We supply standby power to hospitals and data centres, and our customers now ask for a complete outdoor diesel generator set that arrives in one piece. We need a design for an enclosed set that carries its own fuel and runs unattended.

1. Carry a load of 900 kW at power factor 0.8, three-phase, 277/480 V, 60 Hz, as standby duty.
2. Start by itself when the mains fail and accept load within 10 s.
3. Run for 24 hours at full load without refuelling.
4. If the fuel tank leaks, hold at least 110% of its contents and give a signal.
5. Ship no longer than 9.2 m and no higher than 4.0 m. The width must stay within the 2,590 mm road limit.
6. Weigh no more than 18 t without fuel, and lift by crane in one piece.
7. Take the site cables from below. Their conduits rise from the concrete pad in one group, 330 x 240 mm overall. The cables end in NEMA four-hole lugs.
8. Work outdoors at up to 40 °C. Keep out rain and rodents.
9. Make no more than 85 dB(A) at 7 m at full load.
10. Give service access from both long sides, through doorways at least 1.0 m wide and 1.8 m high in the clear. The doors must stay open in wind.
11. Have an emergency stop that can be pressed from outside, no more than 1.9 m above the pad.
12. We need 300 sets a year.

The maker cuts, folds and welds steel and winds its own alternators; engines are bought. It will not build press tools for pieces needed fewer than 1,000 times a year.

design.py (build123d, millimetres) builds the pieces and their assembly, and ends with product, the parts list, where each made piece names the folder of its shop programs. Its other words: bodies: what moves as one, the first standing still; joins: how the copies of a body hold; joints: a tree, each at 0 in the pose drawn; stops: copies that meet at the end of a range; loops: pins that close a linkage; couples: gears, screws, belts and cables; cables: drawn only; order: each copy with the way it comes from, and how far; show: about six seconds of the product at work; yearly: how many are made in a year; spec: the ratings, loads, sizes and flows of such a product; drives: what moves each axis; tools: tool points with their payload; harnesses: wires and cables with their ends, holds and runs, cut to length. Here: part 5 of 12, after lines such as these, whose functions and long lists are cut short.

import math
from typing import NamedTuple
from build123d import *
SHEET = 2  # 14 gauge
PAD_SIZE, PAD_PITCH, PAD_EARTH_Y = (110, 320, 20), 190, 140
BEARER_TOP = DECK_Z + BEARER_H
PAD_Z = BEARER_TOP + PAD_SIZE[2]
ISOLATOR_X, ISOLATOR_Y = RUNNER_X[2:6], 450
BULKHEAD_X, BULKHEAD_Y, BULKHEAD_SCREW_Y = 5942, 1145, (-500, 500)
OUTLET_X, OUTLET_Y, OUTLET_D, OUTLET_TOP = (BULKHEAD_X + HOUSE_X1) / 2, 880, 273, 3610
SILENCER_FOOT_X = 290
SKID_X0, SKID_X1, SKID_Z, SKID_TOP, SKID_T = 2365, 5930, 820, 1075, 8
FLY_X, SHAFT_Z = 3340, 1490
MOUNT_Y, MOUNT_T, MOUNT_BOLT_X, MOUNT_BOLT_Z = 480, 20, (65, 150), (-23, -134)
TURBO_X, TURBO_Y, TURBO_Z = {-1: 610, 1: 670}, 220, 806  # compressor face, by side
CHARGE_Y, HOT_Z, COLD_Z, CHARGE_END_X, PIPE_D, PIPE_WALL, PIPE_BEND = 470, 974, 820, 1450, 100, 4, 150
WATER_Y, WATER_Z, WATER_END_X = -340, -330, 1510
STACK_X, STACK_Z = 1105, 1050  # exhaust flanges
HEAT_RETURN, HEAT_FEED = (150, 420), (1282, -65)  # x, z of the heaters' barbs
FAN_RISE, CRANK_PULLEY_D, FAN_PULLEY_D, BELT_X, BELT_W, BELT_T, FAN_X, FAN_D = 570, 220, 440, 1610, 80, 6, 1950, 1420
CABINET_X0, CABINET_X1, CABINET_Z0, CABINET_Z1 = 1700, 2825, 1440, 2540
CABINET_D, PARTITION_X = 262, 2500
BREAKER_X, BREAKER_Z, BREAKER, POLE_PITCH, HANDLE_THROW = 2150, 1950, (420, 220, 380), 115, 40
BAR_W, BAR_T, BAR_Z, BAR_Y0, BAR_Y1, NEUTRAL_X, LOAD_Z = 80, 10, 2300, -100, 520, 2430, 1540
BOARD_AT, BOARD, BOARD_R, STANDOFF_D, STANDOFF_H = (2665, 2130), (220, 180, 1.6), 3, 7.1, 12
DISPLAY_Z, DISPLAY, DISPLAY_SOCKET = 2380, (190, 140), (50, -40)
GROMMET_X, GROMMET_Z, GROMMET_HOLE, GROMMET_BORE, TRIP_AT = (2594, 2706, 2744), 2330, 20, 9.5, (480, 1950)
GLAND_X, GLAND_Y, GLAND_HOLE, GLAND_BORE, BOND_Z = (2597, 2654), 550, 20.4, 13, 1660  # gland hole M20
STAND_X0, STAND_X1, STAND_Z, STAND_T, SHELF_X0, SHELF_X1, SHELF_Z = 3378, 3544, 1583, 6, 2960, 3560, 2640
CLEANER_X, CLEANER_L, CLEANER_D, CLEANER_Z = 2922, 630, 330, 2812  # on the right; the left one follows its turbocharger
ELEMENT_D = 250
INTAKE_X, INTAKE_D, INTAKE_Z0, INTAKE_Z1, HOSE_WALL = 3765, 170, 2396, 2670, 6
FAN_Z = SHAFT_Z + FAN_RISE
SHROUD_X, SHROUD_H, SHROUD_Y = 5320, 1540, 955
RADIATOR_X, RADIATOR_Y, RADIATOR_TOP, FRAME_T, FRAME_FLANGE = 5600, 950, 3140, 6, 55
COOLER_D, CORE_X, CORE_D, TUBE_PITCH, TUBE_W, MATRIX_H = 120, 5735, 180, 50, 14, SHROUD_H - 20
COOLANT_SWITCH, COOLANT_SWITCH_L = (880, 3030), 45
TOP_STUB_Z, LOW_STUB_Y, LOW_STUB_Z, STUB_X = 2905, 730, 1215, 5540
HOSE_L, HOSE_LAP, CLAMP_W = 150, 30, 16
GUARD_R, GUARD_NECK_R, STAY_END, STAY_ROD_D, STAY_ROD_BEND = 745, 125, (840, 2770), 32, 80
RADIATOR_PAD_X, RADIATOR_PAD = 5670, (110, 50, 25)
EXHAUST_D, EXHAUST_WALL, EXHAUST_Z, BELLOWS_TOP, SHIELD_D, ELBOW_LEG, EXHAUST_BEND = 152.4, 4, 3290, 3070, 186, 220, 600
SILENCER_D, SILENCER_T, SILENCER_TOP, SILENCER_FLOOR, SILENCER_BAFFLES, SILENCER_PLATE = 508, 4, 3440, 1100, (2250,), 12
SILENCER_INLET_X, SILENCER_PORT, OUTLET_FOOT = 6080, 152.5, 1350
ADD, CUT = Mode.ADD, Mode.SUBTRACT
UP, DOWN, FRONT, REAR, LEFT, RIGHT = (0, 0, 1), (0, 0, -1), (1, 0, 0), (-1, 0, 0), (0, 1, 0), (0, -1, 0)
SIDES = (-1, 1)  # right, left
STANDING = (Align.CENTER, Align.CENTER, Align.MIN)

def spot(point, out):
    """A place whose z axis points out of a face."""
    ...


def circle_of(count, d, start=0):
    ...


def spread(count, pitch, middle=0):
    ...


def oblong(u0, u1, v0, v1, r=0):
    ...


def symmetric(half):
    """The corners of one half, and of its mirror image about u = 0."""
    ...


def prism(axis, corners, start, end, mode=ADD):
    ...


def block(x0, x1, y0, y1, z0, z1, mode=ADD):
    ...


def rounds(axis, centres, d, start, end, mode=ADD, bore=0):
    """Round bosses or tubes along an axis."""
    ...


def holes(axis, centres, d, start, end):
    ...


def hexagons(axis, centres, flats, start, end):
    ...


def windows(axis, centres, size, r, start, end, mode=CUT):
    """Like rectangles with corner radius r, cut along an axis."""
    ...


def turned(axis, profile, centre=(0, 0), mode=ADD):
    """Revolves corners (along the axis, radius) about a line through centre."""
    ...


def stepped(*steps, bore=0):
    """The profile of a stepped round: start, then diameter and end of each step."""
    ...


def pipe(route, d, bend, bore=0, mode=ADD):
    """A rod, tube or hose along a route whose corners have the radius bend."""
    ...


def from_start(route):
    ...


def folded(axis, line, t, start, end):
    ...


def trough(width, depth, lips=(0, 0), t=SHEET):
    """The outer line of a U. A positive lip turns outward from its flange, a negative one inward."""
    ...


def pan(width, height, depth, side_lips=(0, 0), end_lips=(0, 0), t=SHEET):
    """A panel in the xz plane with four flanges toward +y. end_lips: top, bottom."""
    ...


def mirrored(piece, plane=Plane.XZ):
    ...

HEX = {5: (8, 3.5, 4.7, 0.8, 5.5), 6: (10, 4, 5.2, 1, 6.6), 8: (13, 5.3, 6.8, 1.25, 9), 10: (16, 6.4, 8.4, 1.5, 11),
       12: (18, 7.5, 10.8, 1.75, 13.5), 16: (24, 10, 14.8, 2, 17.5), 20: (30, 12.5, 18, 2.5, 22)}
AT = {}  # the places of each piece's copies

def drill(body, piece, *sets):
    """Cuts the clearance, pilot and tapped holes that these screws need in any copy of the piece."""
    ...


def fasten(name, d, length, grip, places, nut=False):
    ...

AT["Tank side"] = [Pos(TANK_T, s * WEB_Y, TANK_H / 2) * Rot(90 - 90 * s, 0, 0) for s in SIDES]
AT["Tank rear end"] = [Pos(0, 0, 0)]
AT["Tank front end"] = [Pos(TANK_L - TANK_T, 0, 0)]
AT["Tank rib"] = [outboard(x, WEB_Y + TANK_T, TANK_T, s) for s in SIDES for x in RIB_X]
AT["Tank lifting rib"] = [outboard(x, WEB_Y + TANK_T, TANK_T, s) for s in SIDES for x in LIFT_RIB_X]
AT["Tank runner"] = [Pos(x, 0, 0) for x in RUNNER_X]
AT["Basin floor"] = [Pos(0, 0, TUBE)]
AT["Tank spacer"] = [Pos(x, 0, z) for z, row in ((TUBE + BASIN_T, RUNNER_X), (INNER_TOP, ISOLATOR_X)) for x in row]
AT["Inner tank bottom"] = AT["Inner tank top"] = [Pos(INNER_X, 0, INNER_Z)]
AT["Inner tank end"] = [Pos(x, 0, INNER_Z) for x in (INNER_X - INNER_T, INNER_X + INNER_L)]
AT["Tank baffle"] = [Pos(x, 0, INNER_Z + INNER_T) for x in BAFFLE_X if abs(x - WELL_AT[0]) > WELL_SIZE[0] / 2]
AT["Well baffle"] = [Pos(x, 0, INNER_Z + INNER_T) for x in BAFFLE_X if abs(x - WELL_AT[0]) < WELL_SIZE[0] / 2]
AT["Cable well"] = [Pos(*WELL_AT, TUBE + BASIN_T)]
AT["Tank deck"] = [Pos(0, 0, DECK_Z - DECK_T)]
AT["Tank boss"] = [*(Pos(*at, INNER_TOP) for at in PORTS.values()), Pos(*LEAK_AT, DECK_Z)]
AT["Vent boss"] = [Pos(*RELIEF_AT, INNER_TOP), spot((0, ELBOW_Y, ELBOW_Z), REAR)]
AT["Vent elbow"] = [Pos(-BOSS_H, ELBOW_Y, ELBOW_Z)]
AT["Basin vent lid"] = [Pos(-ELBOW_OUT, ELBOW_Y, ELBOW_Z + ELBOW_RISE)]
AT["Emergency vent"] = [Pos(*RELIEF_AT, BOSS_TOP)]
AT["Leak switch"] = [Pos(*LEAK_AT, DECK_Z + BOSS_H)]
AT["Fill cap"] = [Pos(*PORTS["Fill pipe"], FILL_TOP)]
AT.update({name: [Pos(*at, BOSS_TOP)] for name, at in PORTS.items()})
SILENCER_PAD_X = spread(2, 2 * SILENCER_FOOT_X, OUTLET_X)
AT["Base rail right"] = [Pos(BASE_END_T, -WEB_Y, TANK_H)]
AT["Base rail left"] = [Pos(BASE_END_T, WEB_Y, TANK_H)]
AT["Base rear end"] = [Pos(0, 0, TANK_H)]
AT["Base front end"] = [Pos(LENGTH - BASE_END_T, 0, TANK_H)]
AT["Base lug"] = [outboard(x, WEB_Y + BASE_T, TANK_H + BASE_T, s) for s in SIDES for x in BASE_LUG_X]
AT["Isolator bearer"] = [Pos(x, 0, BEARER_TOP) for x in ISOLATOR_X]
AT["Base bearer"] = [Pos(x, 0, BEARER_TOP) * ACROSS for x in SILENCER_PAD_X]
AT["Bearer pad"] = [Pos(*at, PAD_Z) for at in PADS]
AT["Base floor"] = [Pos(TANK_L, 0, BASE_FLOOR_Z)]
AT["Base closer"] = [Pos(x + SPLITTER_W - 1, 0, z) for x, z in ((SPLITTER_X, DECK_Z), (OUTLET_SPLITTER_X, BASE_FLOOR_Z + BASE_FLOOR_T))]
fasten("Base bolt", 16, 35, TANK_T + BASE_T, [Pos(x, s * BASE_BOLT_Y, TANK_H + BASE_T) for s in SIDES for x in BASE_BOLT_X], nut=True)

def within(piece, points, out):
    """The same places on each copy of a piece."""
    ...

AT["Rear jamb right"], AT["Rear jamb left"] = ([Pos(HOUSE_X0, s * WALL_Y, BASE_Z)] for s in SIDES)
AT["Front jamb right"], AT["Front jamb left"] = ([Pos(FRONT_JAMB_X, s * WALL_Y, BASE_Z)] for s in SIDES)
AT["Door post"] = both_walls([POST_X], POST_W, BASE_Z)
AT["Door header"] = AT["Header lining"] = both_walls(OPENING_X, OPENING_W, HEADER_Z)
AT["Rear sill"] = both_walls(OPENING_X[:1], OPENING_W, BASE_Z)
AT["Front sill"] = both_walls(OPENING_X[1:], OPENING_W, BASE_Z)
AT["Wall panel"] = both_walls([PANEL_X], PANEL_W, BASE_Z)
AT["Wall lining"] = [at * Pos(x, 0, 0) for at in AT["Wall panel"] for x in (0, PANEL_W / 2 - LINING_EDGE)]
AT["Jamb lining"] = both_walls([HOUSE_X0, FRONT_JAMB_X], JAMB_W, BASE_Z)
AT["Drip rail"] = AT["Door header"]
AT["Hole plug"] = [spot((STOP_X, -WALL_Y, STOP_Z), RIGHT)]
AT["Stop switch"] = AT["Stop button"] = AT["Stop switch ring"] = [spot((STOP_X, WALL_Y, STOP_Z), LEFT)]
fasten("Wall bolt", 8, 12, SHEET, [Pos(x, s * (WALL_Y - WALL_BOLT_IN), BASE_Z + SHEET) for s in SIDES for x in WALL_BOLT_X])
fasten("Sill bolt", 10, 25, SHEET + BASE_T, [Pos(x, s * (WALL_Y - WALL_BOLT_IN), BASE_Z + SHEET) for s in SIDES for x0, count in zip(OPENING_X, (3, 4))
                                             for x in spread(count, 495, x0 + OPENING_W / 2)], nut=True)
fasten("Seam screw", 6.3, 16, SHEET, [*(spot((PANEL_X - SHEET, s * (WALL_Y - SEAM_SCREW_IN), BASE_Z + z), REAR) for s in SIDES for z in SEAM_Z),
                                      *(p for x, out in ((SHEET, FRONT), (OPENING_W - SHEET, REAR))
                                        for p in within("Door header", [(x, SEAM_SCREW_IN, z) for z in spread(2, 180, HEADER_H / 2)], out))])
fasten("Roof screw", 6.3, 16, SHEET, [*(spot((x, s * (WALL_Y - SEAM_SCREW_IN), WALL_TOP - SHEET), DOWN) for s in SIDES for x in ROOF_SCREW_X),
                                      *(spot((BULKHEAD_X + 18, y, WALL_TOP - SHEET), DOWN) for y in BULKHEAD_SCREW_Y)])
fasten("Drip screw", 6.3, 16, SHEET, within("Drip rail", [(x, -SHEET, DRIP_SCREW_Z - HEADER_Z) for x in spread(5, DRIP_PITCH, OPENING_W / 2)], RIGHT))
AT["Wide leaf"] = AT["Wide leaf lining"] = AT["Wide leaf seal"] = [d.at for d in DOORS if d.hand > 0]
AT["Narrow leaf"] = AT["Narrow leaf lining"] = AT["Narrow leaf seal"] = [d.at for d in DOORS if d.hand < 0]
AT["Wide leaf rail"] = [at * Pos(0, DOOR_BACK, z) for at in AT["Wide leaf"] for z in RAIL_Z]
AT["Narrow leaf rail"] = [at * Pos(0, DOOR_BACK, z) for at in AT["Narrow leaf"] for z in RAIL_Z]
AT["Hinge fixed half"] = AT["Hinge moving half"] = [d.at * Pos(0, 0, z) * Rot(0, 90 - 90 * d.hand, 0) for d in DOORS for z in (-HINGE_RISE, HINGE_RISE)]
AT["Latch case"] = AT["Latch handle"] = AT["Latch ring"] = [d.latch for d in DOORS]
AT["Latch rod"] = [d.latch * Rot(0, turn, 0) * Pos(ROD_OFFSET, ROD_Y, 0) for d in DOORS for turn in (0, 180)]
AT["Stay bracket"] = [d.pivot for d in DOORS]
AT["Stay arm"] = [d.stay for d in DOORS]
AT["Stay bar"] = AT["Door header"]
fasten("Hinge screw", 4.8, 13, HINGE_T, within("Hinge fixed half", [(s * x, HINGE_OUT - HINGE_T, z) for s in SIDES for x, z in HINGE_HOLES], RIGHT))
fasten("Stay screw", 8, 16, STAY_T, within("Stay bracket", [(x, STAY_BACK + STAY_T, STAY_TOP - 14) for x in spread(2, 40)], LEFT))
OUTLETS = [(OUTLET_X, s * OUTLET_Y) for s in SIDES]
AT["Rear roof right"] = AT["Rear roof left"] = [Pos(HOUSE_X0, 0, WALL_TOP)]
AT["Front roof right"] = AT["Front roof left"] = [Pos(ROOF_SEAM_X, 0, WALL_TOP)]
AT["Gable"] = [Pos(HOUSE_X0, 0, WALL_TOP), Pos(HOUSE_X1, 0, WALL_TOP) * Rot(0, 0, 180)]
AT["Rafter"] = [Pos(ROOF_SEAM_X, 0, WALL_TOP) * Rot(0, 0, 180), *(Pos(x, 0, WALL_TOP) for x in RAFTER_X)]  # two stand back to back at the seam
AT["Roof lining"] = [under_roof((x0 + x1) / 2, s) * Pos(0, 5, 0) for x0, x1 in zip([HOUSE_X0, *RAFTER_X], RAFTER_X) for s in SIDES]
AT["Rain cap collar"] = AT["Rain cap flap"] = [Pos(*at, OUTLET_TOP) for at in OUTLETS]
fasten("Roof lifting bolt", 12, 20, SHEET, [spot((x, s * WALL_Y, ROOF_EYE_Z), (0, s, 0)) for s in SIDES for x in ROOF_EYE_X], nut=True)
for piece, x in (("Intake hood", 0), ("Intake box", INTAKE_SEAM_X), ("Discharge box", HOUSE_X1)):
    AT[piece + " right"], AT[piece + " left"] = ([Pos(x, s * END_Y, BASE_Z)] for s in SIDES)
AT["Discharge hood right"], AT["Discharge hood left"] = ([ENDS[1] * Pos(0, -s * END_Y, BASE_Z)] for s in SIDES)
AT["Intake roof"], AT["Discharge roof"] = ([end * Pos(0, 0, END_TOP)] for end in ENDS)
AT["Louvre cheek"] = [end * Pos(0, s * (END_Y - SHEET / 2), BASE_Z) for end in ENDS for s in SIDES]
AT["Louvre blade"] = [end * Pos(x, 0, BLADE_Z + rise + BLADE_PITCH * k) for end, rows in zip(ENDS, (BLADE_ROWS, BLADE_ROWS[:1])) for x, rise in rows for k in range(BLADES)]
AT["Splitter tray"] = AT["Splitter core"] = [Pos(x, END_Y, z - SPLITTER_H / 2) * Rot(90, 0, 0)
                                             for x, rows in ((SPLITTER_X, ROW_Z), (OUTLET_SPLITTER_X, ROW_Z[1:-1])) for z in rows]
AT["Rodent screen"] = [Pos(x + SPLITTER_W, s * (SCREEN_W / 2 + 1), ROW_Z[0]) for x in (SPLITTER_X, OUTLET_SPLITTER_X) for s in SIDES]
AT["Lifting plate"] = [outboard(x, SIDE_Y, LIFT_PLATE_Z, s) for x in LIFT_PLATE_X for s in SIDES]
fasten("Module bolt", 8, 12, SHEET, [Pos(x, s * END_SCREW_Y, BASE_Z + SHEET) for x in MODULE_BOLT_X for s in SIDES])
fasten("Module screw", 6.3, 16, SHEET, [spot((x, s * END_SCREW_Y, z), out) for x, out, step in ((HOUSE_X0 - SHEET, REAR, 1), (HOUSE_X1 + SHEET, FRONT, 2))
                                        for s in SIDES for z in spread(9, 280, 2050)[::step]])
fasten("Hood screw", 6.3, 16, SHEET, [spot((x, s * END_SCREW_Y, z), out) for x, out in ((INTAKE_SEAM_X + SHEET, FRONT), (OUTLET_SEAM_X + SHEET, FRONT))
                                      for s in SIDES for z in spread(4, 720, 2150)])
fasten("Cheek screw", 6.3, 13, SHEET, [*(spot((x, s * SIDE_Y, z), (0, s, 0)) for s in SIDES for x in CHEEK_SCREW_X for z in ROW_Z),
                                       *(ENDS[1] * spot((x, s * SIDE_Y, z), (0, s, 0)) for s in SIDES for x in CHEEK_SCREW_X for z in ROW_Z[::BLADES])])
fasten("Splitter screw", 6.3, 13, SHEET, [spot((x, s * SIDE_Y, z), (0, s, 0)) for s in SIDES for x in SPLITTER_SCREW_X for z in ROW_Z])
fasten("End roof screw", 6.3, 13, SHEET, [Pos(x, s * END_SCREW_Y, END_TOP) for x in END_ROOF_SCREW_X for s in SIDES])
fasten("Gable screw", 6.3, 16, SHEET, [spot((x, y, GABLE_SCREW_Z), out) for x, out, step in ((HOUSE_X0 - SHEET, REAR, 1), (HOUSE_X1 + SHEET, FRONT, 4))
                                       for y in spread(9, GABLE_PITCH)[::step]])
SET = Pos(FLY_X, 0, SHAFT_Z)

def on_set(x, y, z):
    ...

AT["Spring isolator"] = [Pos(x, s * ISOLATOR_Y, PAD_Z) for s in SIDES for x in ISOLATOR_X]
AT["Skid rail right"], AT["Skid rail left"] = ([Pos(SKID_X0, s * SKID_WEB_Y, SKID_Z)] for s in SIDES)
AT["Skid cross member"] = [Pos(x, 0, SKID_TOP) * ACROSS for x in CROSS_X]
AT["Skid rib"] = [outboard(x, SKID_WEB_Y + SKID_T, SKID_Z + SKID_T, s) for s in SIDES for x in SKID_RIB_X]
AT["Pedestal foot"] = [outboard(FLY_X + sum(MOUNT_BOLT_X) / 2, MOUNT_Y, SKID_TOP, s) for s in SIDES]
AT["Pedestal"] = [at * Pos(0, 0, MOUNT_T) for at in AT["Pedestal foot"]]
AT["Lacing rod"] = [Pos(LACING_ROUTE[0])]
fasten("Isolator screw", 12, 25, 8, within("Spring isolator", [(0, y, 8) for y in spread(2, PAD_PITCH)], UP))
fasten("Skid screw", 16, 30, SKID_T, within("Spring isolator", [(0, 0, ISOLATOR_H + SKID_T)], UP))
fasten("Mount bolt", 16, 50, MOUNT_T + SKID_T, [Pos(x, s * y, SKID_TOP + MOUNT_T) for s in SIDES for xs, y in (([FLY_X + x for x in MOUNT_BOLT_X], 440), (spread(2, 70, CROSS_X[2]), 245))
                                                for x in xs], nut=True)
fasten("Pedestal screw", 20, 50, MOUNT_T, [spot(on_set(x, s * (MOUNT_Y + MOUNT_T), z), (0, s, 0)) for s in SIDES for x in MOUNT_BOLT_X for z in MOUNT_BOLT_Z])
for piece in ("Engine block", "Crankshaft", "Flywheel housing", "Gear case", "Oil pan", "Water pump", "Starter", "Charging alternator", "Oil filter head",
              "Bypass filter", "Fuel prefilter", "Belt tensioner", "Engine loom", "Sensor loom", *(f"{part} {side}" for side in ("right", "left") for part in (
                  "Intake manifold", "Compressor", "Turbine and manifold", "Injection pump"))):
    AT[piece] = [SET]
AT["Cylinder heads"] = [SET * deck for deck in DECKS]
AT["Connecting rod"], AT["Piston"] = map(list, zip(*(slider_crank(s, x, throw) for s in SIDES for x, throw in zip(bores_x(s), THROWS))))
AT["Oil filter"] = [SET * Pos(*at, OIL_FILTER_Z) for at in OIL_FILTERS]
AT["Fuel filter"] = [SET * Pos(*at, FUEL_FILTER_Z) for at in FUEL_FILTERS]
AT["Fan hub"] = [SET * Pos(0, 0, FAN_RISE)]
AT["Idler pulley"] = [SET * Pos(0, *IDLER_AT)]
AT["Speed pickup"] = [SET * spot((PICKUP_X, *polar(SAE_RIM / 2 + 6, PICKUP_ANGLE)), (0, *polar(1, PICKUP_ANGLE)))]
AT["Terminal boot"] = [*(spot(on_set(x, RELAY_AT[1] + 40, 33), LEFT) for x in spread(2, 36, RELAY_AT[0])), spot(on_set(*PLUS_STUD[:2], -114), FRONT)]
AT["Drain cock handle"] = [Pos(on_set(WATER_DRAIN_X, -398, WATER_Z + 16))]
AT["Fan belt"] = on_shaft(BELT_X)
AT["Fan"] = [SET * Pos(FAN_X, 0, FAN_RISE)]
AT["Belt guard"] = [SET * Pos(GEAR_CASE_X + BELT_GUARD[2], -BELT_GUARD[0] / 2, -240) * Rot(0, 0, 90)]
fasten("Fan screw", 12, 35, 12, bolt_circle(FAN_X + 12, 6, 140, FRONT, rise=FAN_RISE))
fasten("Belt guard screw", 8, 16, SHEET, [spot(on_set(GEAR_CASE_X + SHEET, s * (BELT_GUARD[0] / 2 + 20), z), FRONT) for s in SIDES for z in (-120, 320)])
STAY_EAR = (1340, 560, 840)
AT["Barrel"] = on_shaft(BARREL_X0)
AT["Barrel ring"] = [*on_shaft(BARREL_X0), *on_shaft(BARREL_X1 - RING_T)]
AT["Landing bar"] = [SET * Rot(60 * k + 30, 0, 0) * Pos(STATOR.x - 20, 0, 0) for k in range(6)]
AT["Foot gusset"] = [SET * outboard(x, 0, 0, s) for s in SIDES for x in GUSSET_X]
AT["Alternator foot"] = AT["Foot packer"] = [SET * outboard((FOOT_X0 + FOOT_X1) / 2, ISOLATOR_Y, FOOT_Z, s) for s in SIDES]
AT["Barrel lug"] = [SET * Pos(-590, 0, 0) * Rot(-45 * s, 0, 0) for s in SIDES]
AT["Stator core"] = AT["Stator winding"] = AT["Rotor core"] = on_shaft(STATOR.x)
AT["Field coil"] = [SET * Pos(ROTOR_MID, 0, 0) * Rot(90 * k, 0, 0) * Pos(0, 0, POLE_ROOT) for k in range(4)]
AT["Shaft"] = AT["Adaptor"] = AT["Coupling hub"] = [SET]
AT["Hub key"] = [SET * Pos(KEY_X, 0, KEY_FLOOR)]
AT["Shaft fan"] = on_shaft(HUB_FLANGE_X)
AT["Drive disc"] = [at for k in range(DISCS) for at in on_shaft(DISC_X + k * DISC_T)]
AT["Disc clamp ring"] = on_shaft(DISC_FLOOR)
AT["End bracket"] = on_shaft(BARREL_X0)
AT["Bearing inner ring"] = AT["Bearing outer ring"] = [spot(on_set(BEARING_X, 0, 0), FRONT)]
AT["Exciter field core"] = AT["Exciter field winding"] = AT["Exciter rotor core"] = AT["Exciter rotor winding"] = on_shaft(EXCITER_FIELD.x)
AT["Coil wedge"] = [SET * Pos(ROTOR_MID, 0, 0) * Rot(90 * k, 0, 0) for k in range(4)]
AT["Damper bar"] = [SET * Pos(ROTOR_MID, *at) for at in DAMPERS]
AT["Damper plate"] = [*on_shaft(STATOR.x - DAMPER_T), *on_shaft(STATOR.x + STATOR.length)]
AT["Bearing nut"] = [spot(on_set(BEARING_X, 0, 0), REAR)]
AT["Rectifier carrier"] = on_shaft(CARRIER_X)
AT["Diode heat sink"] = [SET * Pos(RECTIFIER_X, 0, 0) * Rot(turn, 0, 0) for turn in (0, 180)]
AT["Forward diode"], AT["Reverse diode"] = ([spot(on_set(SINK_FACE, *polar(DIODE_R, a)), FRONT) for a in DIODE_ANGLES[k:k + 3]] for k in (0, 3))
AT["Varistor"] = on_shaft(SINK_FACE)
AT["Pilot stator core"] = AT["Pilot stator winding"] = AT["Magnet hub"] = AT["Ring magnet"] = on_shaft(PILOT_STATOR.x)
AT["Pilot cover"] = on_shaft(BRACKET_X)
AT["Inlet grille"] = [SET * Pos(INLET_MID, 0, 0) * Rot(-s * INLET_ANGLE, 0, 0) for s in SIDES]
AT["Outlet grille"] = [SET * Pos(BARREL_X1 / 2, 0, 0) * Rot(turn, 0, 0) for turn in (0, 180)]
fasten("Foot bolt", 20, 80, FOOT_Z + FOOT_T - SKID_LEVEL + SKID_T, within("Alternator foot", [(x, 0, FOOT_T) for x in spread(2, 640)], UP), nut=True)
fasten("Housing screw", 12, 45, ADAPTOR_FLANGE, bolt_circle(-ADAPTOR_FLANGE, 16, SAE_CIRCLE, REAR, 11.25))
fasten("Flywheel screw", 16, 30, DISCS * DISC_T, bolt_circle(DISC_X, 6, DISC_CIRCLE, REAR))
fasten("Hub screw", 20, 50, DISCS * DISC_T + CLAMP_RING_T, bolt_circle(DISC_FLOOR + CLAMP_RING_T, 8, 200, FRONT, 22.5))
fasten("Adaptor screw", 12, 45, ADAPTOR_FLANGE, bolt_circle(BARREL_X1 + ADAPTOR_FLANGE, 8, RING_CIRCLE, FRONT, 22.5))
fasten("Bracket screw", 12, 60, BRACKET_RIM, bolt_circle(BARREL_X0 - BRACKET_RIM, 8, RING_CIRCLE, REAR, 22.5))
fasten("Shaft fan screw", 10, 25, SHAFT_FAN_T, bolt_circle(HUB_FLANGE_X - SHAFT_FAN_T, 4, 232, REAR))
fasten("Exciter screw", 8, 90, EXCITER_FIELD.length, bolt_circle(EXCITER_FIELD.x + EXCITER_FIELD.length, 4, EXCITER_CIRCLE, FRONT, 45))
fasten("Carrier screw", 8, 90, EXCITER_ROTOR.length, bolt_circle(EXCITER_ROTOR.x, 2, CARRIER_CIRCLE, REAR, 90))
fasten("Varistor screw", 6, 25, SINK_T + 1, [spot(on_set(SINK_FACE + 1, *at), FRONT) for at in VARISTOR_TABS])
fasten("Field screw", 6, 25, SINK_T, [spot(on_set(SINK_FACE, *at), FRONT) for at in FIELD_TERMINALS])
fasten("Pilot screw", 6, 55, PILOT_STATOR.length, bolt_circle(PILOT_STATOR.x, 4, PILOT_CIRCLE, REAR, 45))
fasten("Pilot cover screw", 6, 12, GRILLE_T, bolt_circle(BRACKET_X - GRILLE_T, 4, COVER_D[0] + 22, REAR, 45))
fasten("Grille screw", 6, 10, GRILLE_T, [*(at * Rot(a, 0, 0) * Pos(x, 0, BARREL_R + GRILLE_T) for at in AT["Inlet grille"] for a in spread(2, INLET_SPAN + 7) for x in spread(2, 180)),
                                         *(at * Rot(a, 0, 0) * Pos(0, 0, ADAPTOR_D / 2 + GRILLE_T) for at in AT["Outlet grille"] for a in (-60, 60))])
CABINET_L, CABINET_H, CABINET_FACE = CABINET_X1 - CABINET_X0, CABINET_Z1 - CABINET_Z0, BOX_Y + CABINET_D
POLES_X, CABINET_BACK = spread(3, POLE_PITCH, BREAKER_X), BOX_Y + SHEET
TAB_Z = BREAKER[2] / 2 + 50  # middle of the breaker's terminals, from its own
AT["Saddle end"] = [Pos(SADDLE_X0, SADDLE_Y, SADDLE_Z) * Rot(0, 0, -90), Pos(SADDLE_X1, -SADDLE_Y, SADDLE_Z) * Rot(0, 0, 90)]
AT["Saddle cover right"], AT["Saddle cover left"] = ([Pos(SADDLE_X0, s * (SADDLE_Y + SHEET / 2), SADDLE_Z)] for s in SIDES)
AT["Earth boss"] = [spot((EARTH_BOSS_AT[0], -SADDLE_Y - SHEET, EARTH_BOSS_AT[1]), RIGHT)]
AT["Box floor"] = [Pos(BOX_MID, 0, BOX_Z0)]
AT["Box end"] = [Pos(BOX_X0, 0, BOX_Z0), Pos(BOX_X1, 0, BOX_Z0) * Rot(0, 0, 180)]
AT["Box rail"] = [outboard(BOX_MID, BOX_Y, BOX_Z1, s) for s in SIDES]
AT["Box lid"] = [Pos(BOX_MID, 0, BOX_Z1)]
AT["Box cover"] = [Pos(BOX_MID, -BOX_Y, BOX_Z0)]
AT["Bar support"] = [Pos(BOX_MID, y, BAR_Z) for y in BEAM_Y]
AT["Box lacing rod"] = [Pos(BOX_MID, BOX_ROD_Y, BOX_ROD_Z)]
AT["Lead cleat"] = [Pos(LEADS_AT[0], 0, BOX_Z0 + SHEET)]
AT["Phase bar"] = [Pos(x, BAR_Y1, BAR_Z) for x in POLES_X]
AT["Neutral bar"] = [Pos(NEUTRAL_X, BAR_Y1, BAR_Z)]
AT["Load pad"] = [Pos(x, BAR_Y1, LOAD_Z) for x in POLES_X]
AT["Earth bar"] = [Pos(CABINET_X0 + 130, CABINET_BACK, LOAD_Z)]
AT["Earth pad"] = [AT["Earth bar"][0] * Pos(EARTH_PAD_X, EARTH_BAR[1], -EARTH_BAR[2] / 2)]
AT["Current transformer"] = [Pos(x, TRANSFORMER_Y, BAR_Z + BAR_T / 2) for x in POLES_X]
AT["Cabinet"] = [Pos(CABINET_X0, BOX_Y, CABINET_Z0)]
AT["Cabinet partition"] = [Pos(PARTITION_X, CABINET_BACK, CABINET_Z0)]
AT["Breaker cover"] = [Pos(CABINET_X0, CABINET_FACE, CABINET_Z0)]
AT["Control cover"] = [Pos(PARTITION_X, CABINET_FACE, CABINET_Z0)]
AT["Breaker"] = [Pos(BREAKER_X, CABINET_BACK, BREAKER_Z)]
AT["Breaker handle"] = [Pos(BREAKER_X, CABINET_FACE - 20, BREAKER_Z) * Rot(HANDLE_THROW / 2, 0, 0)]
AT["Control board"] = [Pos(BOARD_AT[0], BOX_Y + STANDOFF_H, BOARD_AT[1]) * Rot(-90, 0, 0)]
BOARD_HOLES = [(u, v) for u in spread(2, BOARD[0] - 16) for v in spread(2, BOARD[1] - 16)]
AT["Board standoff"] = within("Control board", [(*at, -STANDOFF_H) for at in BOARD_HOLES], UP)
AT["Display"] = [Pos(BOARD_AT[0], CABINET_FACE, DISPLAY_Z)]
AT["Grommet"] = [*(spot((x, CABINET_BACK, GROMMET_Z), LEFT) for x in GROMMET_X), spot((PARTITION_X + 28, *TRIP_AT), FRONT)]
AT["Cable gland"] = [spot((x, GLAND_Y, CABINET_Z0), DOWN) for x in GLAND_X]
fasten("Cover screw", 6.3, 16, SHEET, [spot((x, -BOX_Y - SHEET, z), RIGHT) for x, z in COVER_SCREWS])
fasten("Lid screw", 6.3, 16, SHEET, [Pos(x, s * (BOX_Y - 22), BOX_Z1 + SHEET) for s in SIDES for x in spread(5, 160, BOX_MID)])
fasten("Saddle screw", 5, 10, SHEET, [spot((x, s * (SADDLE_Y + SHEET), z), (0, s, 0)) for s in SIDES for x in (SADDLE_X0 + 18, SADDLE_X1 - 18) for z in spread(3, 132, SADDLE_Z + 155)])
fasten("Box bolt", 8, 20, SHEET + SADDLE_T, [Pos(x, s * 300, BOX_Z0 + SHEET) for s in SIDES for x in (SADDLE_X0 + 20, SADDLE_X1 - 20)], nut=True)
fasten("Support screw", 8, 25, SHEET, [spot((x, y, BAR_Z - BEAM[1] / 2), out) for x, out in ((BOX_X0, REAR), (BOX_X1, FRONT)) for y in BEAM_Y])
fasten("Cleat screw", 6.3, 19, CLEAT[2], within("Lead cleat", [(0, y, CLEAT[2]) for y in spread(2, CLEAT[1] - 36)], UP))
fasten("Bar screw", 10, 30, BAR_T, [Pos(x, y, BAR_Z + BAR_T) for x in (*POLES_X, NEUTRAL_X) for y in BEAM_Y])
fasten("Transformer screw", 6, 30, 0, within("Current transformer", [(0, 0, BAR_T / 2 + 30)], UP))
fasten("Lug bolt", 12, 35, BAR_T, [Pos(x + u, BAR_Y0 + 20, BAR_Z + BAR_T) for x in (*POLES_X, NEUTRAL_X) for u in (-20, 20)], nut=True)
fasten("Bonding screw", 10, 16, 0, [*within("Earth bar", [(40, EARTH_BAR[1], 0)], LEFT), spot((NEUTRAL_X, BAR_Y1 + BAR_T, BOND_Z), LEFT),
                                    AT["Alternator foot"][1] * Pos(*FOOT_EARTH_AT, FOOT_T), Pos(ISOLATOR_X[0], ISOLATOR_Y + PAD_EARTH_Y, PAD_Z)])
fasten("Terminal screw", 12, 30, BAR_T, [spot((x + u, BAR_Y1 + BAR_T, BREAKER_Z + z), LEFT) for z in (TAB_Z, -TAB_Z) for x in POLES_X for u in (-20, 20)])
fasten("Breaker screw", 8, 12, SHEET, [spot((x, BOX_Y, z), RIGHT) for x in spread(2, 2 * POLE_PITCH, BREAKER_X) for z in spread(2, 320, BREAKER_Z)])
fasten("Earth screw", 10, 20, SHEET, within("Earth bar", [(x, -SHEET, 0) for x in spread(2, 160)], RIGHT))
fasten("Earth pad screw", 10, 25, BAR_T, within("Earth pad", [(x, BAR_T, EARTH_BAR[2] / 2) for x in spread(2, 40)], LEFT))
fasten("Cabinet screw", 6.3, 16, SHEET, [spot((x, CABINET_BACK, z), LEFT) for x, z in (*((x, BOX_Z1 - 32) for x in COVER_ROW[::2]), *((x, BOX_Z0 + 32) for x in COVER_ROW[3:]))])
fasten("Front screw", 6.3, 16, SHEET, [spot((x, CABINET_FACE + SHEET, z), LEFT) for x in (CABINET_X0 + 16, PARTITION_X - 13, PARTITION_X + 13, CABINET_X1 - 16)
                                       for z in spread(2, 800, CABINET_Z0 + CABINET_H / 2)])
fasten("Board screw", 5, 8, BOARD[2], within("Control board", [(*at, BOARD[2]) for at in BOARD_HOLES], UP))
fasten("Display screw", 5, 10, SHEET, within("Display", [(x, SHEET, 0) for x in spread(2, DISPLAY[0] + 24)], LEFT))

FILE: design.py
def make_breaker_cover():
    with BuildPart() as cover:
        prism("y", oblong(0, PARTITION_X - CABINET_X0 - 1, 0, CABINET_H, 5), 0, SHEET)
        windows("y", [(BREAKER_X - CABINET_X0, BREAKER_Z - CABINET_Z0)], (304, 184), 6, 0, SHEET)
        drill(cover, "Breaker cover", "Front screw")
    return cover.part


def make_control_cover():
    with BuildPart() as cover:
        prism("y", oblong(1, CABINET_X1 - PARTITION_X, 0, CABINET_H, 5), 0, SHEET)
        windows("y", [(BOARD_AT[0] - PARTITION_X, DISPLAY_Z - CABINET_Z0)], [v + 1 for v in DISPLAY], 4, 0, SHEET)
        drill(cover, "Control cover", "Front screw", "Display screw")
    return cover.part


def make_breaker():
    wide, deep, high = BREAKER
    pivot, tab = CABINET_D - SHEET - 20, BAR_Y1 - CABINET_BACK
    with BuildPart() as breaker:
        windows("y", [(0, 0)], (wide, high), 8, 0, deep, ADD)
        windows("y", [(0, 0)], (300, 180), 6, deep, pivot + 28, ADD)
        windows("y", [(x, 0) for x in spread(3, POLE_PITCH)], (BAR_W, 2 * TAB_Z + 80), 0, tab - 28, tab, ADD)
        block(-15.1, 15.1, pivot - 22, pivot + 28, -22, 22, CUT)
        rounds("x", [(pivot, 0)], 10, -16, 16)
        drill(breaker, "Breaker", "Breaker screw", "Terminal screw")
    return breaker.part


def make_breaker_handle():
    with BuildPart() as handle:
        prism("x", oblong(-14, 95, -11, 11, 8), -15, 15)
        holes("x", [(0, 0)], 10.1, -15, 15)
    return handle.part


def make_control_board():
    with BuildPart() as board:
        windows("z", [(0, 0)], BOARD[:2], BOARD_R, 0, BOARD[2], ADD)
        holes("z", BOARD_HOLES, HEX[5][4], 0, BOARD[2])
    return board.part


def make_board_standoff():
    with BuildPart() as standoff:
        rounds("z", [(0, 0)], STANDOFF_D, 0, STANDOFF_H, bore=5)
    return standoff.part


def make_display():
    with BuildPart() as display:
        windows("y", [(0, 0)], (DISPLAY[0] + 44, DISPLAY[1] + 20), 6, -45, 0, ADD)
        windows("y", [(0, 0)], DISPLAY, 4, 0, 5, ADD)
        windows("y", [(0, 20)], (130, 70), 2, 4, 5)
        rounds("y", [(x, -42) for x in spread(5, 32)], 18, 5, 7)
        windows("y", [DISPLAY_SOCKET], (21, 15.5), 0, -45, -37)
        drill(display, "Display", "Display screw")
    return display.part


def make_grommet():  # push-in
    r, bore = GROMMET_HOLE / 2, GROMMET_BORE / 2
    with BuildPart() as grommet:
        turned("z", [(-SHEET - 4, bore), (-SHEET - 4, r - 1), (-SHEET, r + 1), (-SHEET, r), (0, r), (0, r + 3), (3, r + 3, 1.5), (3, bore)])
    return grommet.part


def make_cable_gland():
    r = GLAND_HOLE / 2
    with BuildPart() as gland:
        turned("z", [(-9, 0), (-9, r - 0.6), (-SHEET, r + 0.4), (-SHEET, r - 0.1), (0, r - 0.1), (0, 11), (28, 11, 4), (28, 0)])
        for z0, z1 in ((0, 5), (12, 22)):
            hexagons("z", [(0, 0)], 25, z0, z1)
        holes("z", [(0, 0)], GLAND_BORE, 0, 28)
        holes("z", [(0, 0)], GLAND_HOLE - 2.6, -9, 2)
    return gland.part


# ================================================================ air cleaners

def turbo_shift(side):
    return TURBO_X[side] - TURBO_X[-1]


def hose_clamp(bore, width=CLAMP_W):
    with BuildPart() as clamp:
        rounds("z", [(0, 0)], bore + 2, -width / 2, width / 2, bore=bore)
        block(-14, 14, bore / 2 + 0.3, bore / 2 + 11, -7, 7)
    return clamp.part


def tube(route, d, bend, bore=0):
    with BuildPart() as piece:
        pipe(from_start(route), d, bend, bore)
    return piece.part


def lay(name, *routes):
    AT[name] = [Pos(route[0]) for route in routes]


STAND_W, INTAKE_HOSE_D, TURBO_LEVEL = STAND_X1 - STAND_X0, INTAKE_D + 2 * HOSE_WALL, SHAFT_Z + TURBO_Z
UPPER_ELBOW = [(CLEANER_X + CLEANER_L + 8, 0, CLEANER_Z), (INTAKE_X, 0, CLEANER_Z), (INTAKE_X, 0, INTAKE_Z1 - HOSE_LAP)]
LOWER_ELBOW = [(INTAKE_X, 0, INTAKE_Z0 + 22), (INTAKE_X, 0, TURBO_LEVEL), (FLY_X + TURBO_X[-1] - 15, 0, TURBO_LEVEL)]
INTAKES = [Pos(turbo_shift(s), s * TURBO_Y, 0) for s in SIDES]
AT["Stand post right"], AT["Stand post left"] = ([Pos(STAND_X0, s * (MOUNT_Y + STAND_T), STAND_Z)] for s in SIDES)
AT["Stand shelf"] = [Pos(SHELF_X0, 0, SHELF_Z)]
AT["Air cleaner"] = [at * Pos(CLEANER_X, 0, CLEANER_Z) for at in INTAKES]
AT["Cleaner elbow"] = [at * Pos(UPPER_ELBOW[0]) for at in INTAKES]
AT["Intake pipe"] = [at * Pos(INTAKE_X, 0, INTAKE_Z0) for at in INTAKES]
AT["Compressor elbow"] = [at * Pos(LOWER_ELBOW[0]) for at in INTAKES]
AT["Intake clamp"] = [at * spot(end, way) * Pos(0, 0, 11) for at in INTAKES for end, way in (
    (UPPER_ELBOW[0], FRONT), (UPPER_ELBOW[2], UP), (LOWER_ELBOW[0], DOWN), (LOWER_ELBOW[2], REAR))]

AT["Auxiliary bracket"] = [Pos(2990, MOUNT_Y + STAND_T, 1690)]
AT["Auxiliary panel"] = [AT["Auxiliary bracket"][0] * Pos(210, STAND_T, 275)]
CLEANER_BANDS = (150, 520)
fasten("Stand screw", 16, 30, STAND_T, [spot(on_set(x, s * (MOUNT_Y + STAND_T), 127), (0, s, 0)) for s in SIDES for x in (72, 152)])
fasten("Cleaner screw", 10, 20, STAND_T, within("Air cleaner", [(x, y, SHELF_Z - STAND_T - CLEANER_Z) for x in CLEANER_BANDS for y in (-90, 90)], DOWN))
fasten("Auxiliary bolt", 6, 12, STAND_T, within("Auxiliary bracket", [(440, STAND_T, z) for z in (70, 150, 460)], LEFT))
fasten("Auxiliary screw", 8, 16, STAND_T, within("Auxiliary panel", [(x, -STAND_T, z) for x in (-160, 140) for z in (-200, 200)], RIGHT))


def stand_post(*sets):
    with BuildPart() as post:
        folded("z", [(STAND_W, -45), (STAND_W, 0), (0, 0), (0, -45)], STAND_T, 0, SHELF_Z - STAND_T - STAND_Z)
        holes("y", [(FLY_X + HEAT_RETURN[0] - STAND_X0, SHAFT_Z + HEAT_RETURN[1] - STAND_Z)], 52, -STAND_T, 0)
        drill(post, "Stand post left", "Stand screw", *sets)
    return post.part


def make_stand_post_left():
    return stand_post("Auxiliary bolt")


def make_stand_post_right():
    return mirrored(stand_post())


def make_stand_shelf():
    with BuildPart() as shelf:
        folded("x", symmetric([(MOUNT_Y + 20, -60), (MOUNT_Y + 20, 0)]), STAND_T, 0, SHELF_X1 - SHELF_X0)
        drill(shelf, "Stand shelf", "Cleaner screw")
    return shelf.part


def make_air_cleaner():
    foot = SHELF_Z - CLEANER_Z
    with BuildPart() as cleaner:
        turned("x", stepped(0, CLEANER_D + 6, 14, CLEANER_D - 6, CLEANER_L - 14, CLEANER_D + 6, CLEANER_L, INTAKE_D, CLEANER_L + 40))
        for x in CLEANER_BANDS:
            rounds("x", [(0, 0)], CLEANER_D, x - 15, x + 15)
            prism("x", symmetric([(110, foot), (110, -100)]), x - 15, x + 15)
        turned("x", stepped(CLEANER_L, 10, CLEANER_L + 20, 34, CLEANER_L + 55), (0, 25 - CLEANER_D / 2))  # restriction indicator
        turned("x", oblong(0, CLEANER_L - 14, ELEMENT_D / 2, CLEANER_D / 2 - 6), mode=CUT)  # inlet round the paper element
        holes("x", [(0, 0)], INTAKE_D - 6, 14, CLEANER_L + 40)
        drill(cleaner, "Air cleaner", "Cleaner screw")
    return cleaner.part


def ribbed_elbow(route, bend):
    arc = FilletPolyline(*from_start(route), radius=bend).edges().filter_by(GeomType.CIRCLE)[0]
    with BuildPart() as elbow:
        pipe(from_start(route), INTAKE_HOSE_D, bend, INTAKE_D)
        with BuildSketch(*(Plane(arc @ u, z_dir=arc % u) for u in spread(4, 0.2, 0.5))):
            Circle(INTAKE_HOSE_D / 2 + 3)
            Circle(INTAKE_HOSE_D / 2 - 2, mode=CUT)
        revolve(axis=Axis(arc.arc_center, LEFT), revolution_arc=2)
    return elbow.part


def make_cleaner_elbow():
    return ribbed_elbow(UPPER_ELBOW, 135)


def make_compressor_elbow():
    return ribbed_elbow(LOWER_ELBOW, 98)


def make_intake_pipe():
    with BuildPart() as piece:
        rounds("z", [(0, 0)], INTAKE_D, 0, INTAKE_Z1 - INTAKE_Z0, bore=INTAKE_D - 4)
    return piece.part


def make_intake_clamp():
    return hose_clamp(INTAKE_HOSE_D)


def make_auxiliary_bracket():
    with BuildPart() as bracket:
        prism("y", oblong(0, 462, 0, 540, 6), 0, STAND_T)
        drill(bracket, "Auxiliary bracket", "Auxiliary bolt", "Auxiliary screw")
    return bracket.part


def make_auxiliary_panel():
    with BuildPart() as panel:
        windows("y", [(0, 0)], (400, 490), 8, 0, 95, ADD)
        windows("y", [(0, 0)], (408, 498), 10, 95, 110, ADD)
        drill(panel, "Auxiliary panel", "Auxiliary screw")
    return panel.part


# ================================================================ radiator

FRAME_D, FRAME_H, PIPE_START_X, PIPE_END_X = SKID_X1 - RADIATOR_X, RADIATOR_TOP - SKID_TOP, FLY_X + CHARGE_END_X + HOSE_L - 2 * HOSE_LAP, STUB_X - HOSE_L + 2 * HOSE_LAP
HOSE_D, WATER_LEVEL = PIPE_D + 2 * HOSE_WALL, SHAFT_Z + WATER_Z


def upper_route(y):
    return [(PIPE_START_X, y, SHAFT_Z + HOT_Z), (5070, y, SHAFT_Z + HOT_Z), (5110, y, TOP_STUB_Z), (PIPE_END_X, y, TOP_STUB_Z)]


def return_route(side):
    return [(PIPE_START_X, side * CHARGE_Y, SHAFT_Z + COLD_Z), (5060, side * CHARGE_Y, SHAFT_Z + COLD_Z), (5100, side * LOW_STUB_Y, LOW_STUB_Z), (PIPE_END_X, side * LOW_STUB_Y, LOW_STUB_Z)]


def stay_route(side):
    x, y, z = on_set(*STAY_EAR)
    return [(x + 12, side * y, z), (x + 120, side * y, z), *((at, side * STAY_END[0], STAY_END[1]) for at in (SHROUD_X - 120, SHROUD_X))]


WATER_ROUTE = [(FLY_X + WATER_END_X + HOSE_L - 2 * HOSE_LAP, WATER_Y, WATER_LEVEL), (5080, WATER_Y, WATER_LEVEL), (5320, 0, WATER_LEVEL), (PIPE_END_X, 0, WATER_LEVEL)]


AT["Radiator side right"], AT["Radiator side left"] = ([Pos(RADIATOR_X, s * RADIATOR_Y, SKID_TOP)] for s in SIDES)
AT["Radiator base"] = [Pos(RADIATOR_X, 0, SKID_TOP)]
AT["Radiator pad"] = [Pos(RADIATOR_PAD_X, s * ISOLATOR_Y, SKID_TOP + FRAME_T) for s in SIDES]
AT["Radiator top"] = [Pos(RADIATOR_X, 0, RADIATOR_TOP)]
AT["Radiator core"] = [Pos(CORE_X, 0, SKID_TOP + FRAME_T)]
AT["Charge cooler right"] = AT["Charge cooler left"] = [Pos(RADIATOR_X, 0, FAN_Z)]
AT["Fan shroud"] = [Pos(SHROUD_X, SHROUD_Y, FAN_Z - SHROUD_H / 2) * Rot(0, 0, -90)]
AT["Fan guard"] = [Pos(SHROUD_X, 0, FAN_Z)]
AT["Radiator skirt"] = [Pos(SKID_X1, 0, SKID_TOP + FRAME_H / 2)]
lay("Upper pipe", *map(upper_route, (-CHARGE_Y, CHARGE_Y, 0)))
lay("Return pipe right", return_route(-1))
lay("Return pipe left", return_route(1))
lay("Lower water pipe", WATER_ROUTE)
lay("Stay rod right", stay_route(-1))
lay("Stay rod left", stay_route(1))
PIPE_ROUTES = [upper_route(-CHARGE_Y), upper_route(CHARGE_Y), *map(return_route, SIDES), upper_route(0), WATER_ROUTE]
SLEEVE_AT = [*(Pos(route[0]) * Pos(HOSE_LAP - HOSE_L, 0, 0) for route in PIPE_ROUTES), *(Pos(route[-1]) * Pos(-HOSE_LAP, 0, 0) for route in PIPE_ROUTES)]
AT["Hump hose"], AT["Straight hose"] = SLEEVE_AT[:4], SLEEVE_AT[4:]
AT["Hose clamp"] = [at * Pos(x, 0, 0) * Rot(0, 90, 0) for at in SLEEVE_AT for x in (HOSE_LAP / 2, HOSE_L - HOSE_LAP / 2)]
fasten("Radiator screw", 16, 35, FRAME_T + SKID_T, within("Radiator pad", [(x, 0, -FRAME_T - SKID_T) for x in spread(2, 64)], DOWN))
fasten("Core screw", 12, 25, FRAME_T, [spot((CORE_X + CORE_D / 2, s * (RADIATOR_Y + FRAME_T), z), (0, s, 0)) for s in SIDES for z in (WATER_LEVEL, 3000)]
       + [Pos(CORE_X + CORE_D / 2, s * 800, RADIATOR_TOP) for s in SIDES])
fasten("Cooler screw", 12, 25, FRAME_T, [spot((RADIATOR_X + COOLER_D / 2, s * (RADIATOR_Y + FRAME_T), z), (0, s, 0)) for s in SIDES for z in (LOW_STUB_Z, TOP_STUB_Z)])
fasten("Shroud screw", 6, 10, SHEET, [spot((RADIATOR_X - SHEET, s * (SHROUD_Y + 25), z), REAR) for s in SIDES for z in spread(3, 680, FAN_Z)])
fasten("Guard screw", 6.3, 16, 4, [spot((SHROUD_X - 4, y, FAN_Z + z), REAR) for y, z in circle_of(4, 2 * GUARD_R + 44, 45)])
fasten("Stay rod screw", 12, 30, 12, [spot(Vector(stay_route(s)[0]) - Vector(12, 0, 0), REAR) for s in SIDES])
fasten("Stay end screw", 12, 20, SHEET, [spot(Vector(stay_route(s)[-1]) + Vector(SHEET, 0, 0), FRONT) for s in SIDES])


def make_radiator_side_left():
    with BuildPart() as side:
        folded("z", trough(FRAME_D, FRAME_FLANGE), FRAME_T, 0, FRAME_H)
        drill(side, "Radiator side left", "Core screw", "Cooler screw", "Shroud screw")
    return side.part


def make_radiator_side_right():
    return mirrored(make_radiator_side_left())


def make_radiator_base():
    with BuildPart() as base:
        folded("y", trough(FRAME_D, FRAME_FLANGE), FRAME_T, -RADIATOR_Y, RADIATOR_Y)
        holes("x", [(0, WATER_LEVEL - SKID_TOP)], PIPE_D + 10, 0, FRAME_T)
        drill(base, "Radiator base", "Radiator screw")
    return base.part


def make_radiator_pad():
    with BuildPart() as pad:
        Box(*RADIATOR_PAD, align=STANDING)
        drill(pad, "Radiator pad", "Radiator screw")
    return pad.part


def make_radiator_top():
    with BuildPart() as top:
        folded("y", [(FRAME_D - u, -v) for u, v in trough(FRAME_D, FRAME_FLANGE)], FRAME_T, -RADIATOR_Y, RADIATOR_Y)
        holes("z", [(CORE_X + CORE_D / 2 - RADIATOR_X, 0)], 90, -FRAME_T, 0)
        drill(top, "Radiator top", "Core screw")
    return top.part


def matrix(depth, y0, y1, middle, z0, z1):  # tubes and fins
    """Cuts the air ways through a core, and the passages from its upper tank down the tubes to its lower tank."""
    count = int((y1 - y0) // TUBE_PITCH) + 1
    windows("x", [(y, middle) for y in spread(count, TUBE_PITCH, (y0 + y1) / 2)], (TUBE_PITCH - TUBE_W, MATRIX_H), 0, 0, depth)
    windows("z", [(depth / 2, y) for y in spread(count - 1, TUBE_PITCH, (y0 + y1) / 2)], (depth - 20, TUBE_W - 6), 0, z0, z1)
    for low, high in ((z0, middle - MATRIX_H / 2 - 6), (middle + MATRIX_H / 2 + 6, z1)):
        block(6, depth - 6, y0, y1, low, high, CUT)


def make_radiator_core():
    floor, (switch_y, switch_z) = SKID_TOP + FRAME_T, COOLANT_SWITCH
    stubs, high = [(0, WATER_LEVEL - floor), (0, TOP_STUB_Z - floor)], FRAME_H - 2 * FRAME_T
    with BuildPart() as core:
        prism("y", oblong(0, CORE_D, 0, high, 10), -RADIATOR_Y, RADIATOR_Y)
        rounds("x", stubs, PIPE_D, STUB_X - CORE_X, 5)
        matrix(CORE_D, 35 - RADIATOR_Y, RADIATOR_Y - 35, FAN_Z - floor, 8, high - 35)
        holes("x", stubs, PIPE_D - 6, STUB_X - CORE_X, CORE_D / 2)
        turned("z", stepped(high, 55, high + 25, 75, high + 45), (CORE_D / 2, 0))  # pressure cap
        holes("z", [(CORE_D / 2, 0)], 45, high - 35, high + 30)
        turned("x", stepped(-COOLANT_SWITCH_L, 20, -12, 28, 0), (switch_y, switch_z - floor))  # low-level switch
        turned("x", stepped(-14, 36, -10, 48, 0), (-switch_y, switch_z - floor))  # sight glass
        drill(core, "Radiator core", "Core screw")
    return core.part


def make_charge_cooler_left():
    stubs, half = [(CHARGE_Y, TOP_STUB_Z - FAN_Z), (LOW_STUB_Y, LOW_STUB_Z - FAN_Z)], SHROUD_H / 2 + 140
    with BuildPart() as cooler:
        prism("y", oblong(0, COOLER_D, -half, half, 10), 65, RADIATOR_Y)
        rounds("x", stubs, PIPE_D, STUB_X - RADIATOR_X, 5)
        matrix(COOLER_D, 85, RADIATOR_Y - 35, 0, 8 - half, half - 8)
        holes("x", stubs, PIPE_D - 6, STUB_X - RADIATOR_X, COOLER_D / 2)
        drill(cooler, "Charge cooler left", "Cooler screw")
    return cooler.part


def make_charge_cooler_right():
    return mirrored(make_charge_cooler_left())


def make_fan_shroud():
    with BuildPart() as shroud:
        pan(2 * SHROUD_Y, SHROUD_H, RADIATOR_X - SHROUD_X, side_lips=(45, 45))
        holes("y", [(SHROUD_Y, SHROUD_H / 2)], FAN_D + 30, 0, SHEET)
        drill(shroud, "Fan shroud", "Shroud screw", "Guard screw", "Stay end screw")
    return shroud.part


def make_fan_guard():
    rib = [(0, GUARD_R), (-80, GUARD_R), (-140, GUARD_R - 100), (-140, GUARD_NECK_R), (-256, GUARD_NECK_R)]
    rings = [Vector(a) + (Vector(b) - Vector(a)) * ((k + 0.5) / count) for a, b, count in zip(rib, rib[1:], (7, 10, 34, 10)) for k in range(count)]
    with BuildPart() as spoke:
        prism("z", [(x + 4, r - 4) for x, r in rib[:0:-1]] + [(0, GUARD_R - 4), (0, GUARD_R + 4)] + [(x - 4, r + 4) for x, r in rib[1:]], -2.5, 2.5)
    with BuildPart() as guard:
        with BuildSketch():
            with Locations(*rings):
                Rectangle(4, 4)
        revolve(axis=Axis.X)
        add([Rot(22.5 * k, 0, 0) * spoke.part for k in range(16)])
        with BuildSketch(Plane.YZ):
            with PolarLocations(GUARD_R + 17, 4, 45):
                Rectangle(34, 24)
        extrude(amount=-4)
        drill(guard, "Fan guard", "Guard screw")
    return guard.part


def make_radiator_skirt():
    with BuildPart() as skirt:
        for grow, mode in ((FRAME_FLANGE - 10, ADD), (0, CUT)):
            windows("x", [(0, 0)], (2 * (RADIATOR_Y + grow), FRAME_H - 2 * (FRAME_FLANGE - grow)), 5, 0, BULKHEAD_X - SKID_X1, mode)
    return skirt.part


def make_upper_pipe():
    return tube(upper_route(0), PIPE_D, PIPE_BEND, PIPE_D - 2 * PIPE_WALL)


def make_return_pipe_left():
    return tube(return_route(1), PIPE_D, PIPE_BEND, PIPE_D - 2 * PIPE_WALL)


def make_return_pipe_right():
    return mirrored(make_return_pipe_left())


def make_lower_water_pipe():
    return tube(WATER_ROUTE, PIPE_D, PIPE_BEND, PIPE_D - 2 * PIPE_WALL)


def make_stay_rod_left():
    with BuildPart() as rod:
        pipe(from_start(stay_route(1)), STAY_ROD_D, STAY_ROD_BEND)
        drill(rod, "Stay rod left", "Stay rod screw", "Stay end screw")
    return rod.part


def make_stay_rod_right():
    return mirrored(make_stay_rod_left())


def make_hump_hose():
    r = HOSE_D / 2
    with BuildPart() as hose:
        humps = [corner for x in spread(3, 28, HOSE_L / 2) for corner in ((x - 11, r), (x - 4, r + 8), (x + 4, r + 8), (x + 11, r))]
        turned("x", [(0, PIPE_D / 2), (0, r), *humps, (HOSE_L, r), (HOSE_L, PIPE_D / 2)])
    return hose.part


def make_straight_hose():
    with BuildPart() as hose:
        rounds("x", [(0, 0)], HOSE_D, 0, HOSE_L, bore=PIPE_D)
    return hose.part


def make_hose_clamp():
    return hose_clamp(HOSE_D)


# ================================================================ bulkhead and exhaust

def exhaust_route(side):
    x, y = FLY_X + STACK_X, side * TURBO_Y
    return [(x, y, BELLOWS_TOP), (x, y, EXHAUST_Z), (5250, side * OUTLET_Y, EXHAUST_Z), (SILENCER_INLET_X, side * OUTLET_Y, EXHAUST_Z)]


EXHAUST_SPLAY = math.degrees(math.atan2(OUTLET_Y - TURBO_Y, exhaust_route(1)[2][0] - FLY_X - STACK_X))
OPENING_Z0, OPENING_Z1 = SKID_TOP + FRAME_FLANGE, RADIATOR_TOP - FRAME_FLANGE
SHELL_Z, SHELL_BORE, BELLOWS_H = PAD_Z + SILENCER_PLATE, SILENCER_D - 2 * SILENCER_T, BELLOWS_TOP - SHAFT_Z - STACK_Z
AT["Bulkhead foot"] = [Pos(BULKHEAD_X, 0, BEARER_TOP)]

AT["Bulkhead side"] = [Pos(BULKHEAD_X, 0, (OPENING_Z0 + OPENING_Z1) / 2) * Rot(90 - 90 * s, 0, 0) * Pos(0, RADIATOR_Y, 0) for s in SIDES]
AT["Bulkhead head"] = [Pos(BULKHEAD_X, 0, OPENING_Z1)]
AT["Exhaust bellows"] = [SET * Pos(STACK_X, s * TURBO_Y, STACK_Z) for s in SIDES]
AT["Exhaust elbow"] = [Pos(exhaust_route(s)[1]) * Rot(0, 0, s * EXHAUST_SPLAY) for s in SIDES]
AT["Exhaust pipe"] = [Pos(exhaust_route(s)[-1]) * Rot(90 - 90 * s, 0, 0) for s in SIDES]
EXHAUST_ROUTE = [*exhaust_route(1)[:1:-1], (AT["Exhaust elbow"][1] * Pos(ELBOW_LEG, 0, 0)).position]
AT["Exhaust clamp"] = [spot(exhaust_route(s)[k], way) for s in SIDES for k, way in ((0, UP), (-1, FRONT))]
for piece, levels in (("Silencer foot", [PAD_Z]), ("Silencer shell", [SHELL_Z]), ("Silencer floor", [SILENCER_FLOOR]), ("Silencer baffle", SILENCER_BAFFLES),
                      ("Silencer head", [SILENCER_TOP]), ("Outlet pipe", [OUTLET_FOOT])):
    AT[piece] = [Pos(*at, z) for at in OUTLETS for z in levels]
AT["Silencer inlet"] = [Pos(exhaust_route(s)[-1]) for s in SIDES]
fasten("Bulkhead screw", 6, 10, SHEET, [Pos(SILENCER_PAD_X[0], y, BEARER_TOP + SHEET) for y in BULKHEAD_SCREW_Y])
fasten("Bellows screw", 10, 25, 10, within("Exhaust bellows", [(*at, 10) for at in circle_of(4, 216, 45)], UP))
fasten("Silencer screw", 12, 30, SILENCER_PLATE, within("Silencer foot", [(x, y, SILENCER_PLATE) for x in spread(2, 2 * SILENCER_FOOT_X) for y in spread(2, PAD_PITCH)], UP))


def make_bulkhead_foot():
    with BuildPart() as foot:
        folded("y", [(0, 40), (0, 0), (SILENCER_PAD_X[0] - BULKHEAD_X + 25, 0)], SHEET, -700, 700)
        block(0, SHEET, -BULKHEAD_Y, BULKHEAD_Y, 20, OPENING_Z0 - BEARER_TOP)
        drill(foot, "Bulkhead foot", "Bulkhead screw")
    return foot.part


def make_bulkhead_side():
    wide, half = BULKHEAD_Y - RADIATOR_Y, (OPENING_Z1 - OPENING_Z0) / 2
    with BuildPart() as side:
        folded("z", [(50, wide), (0, wide), (0, 0)], SHEET, -half, half)
    return side.part
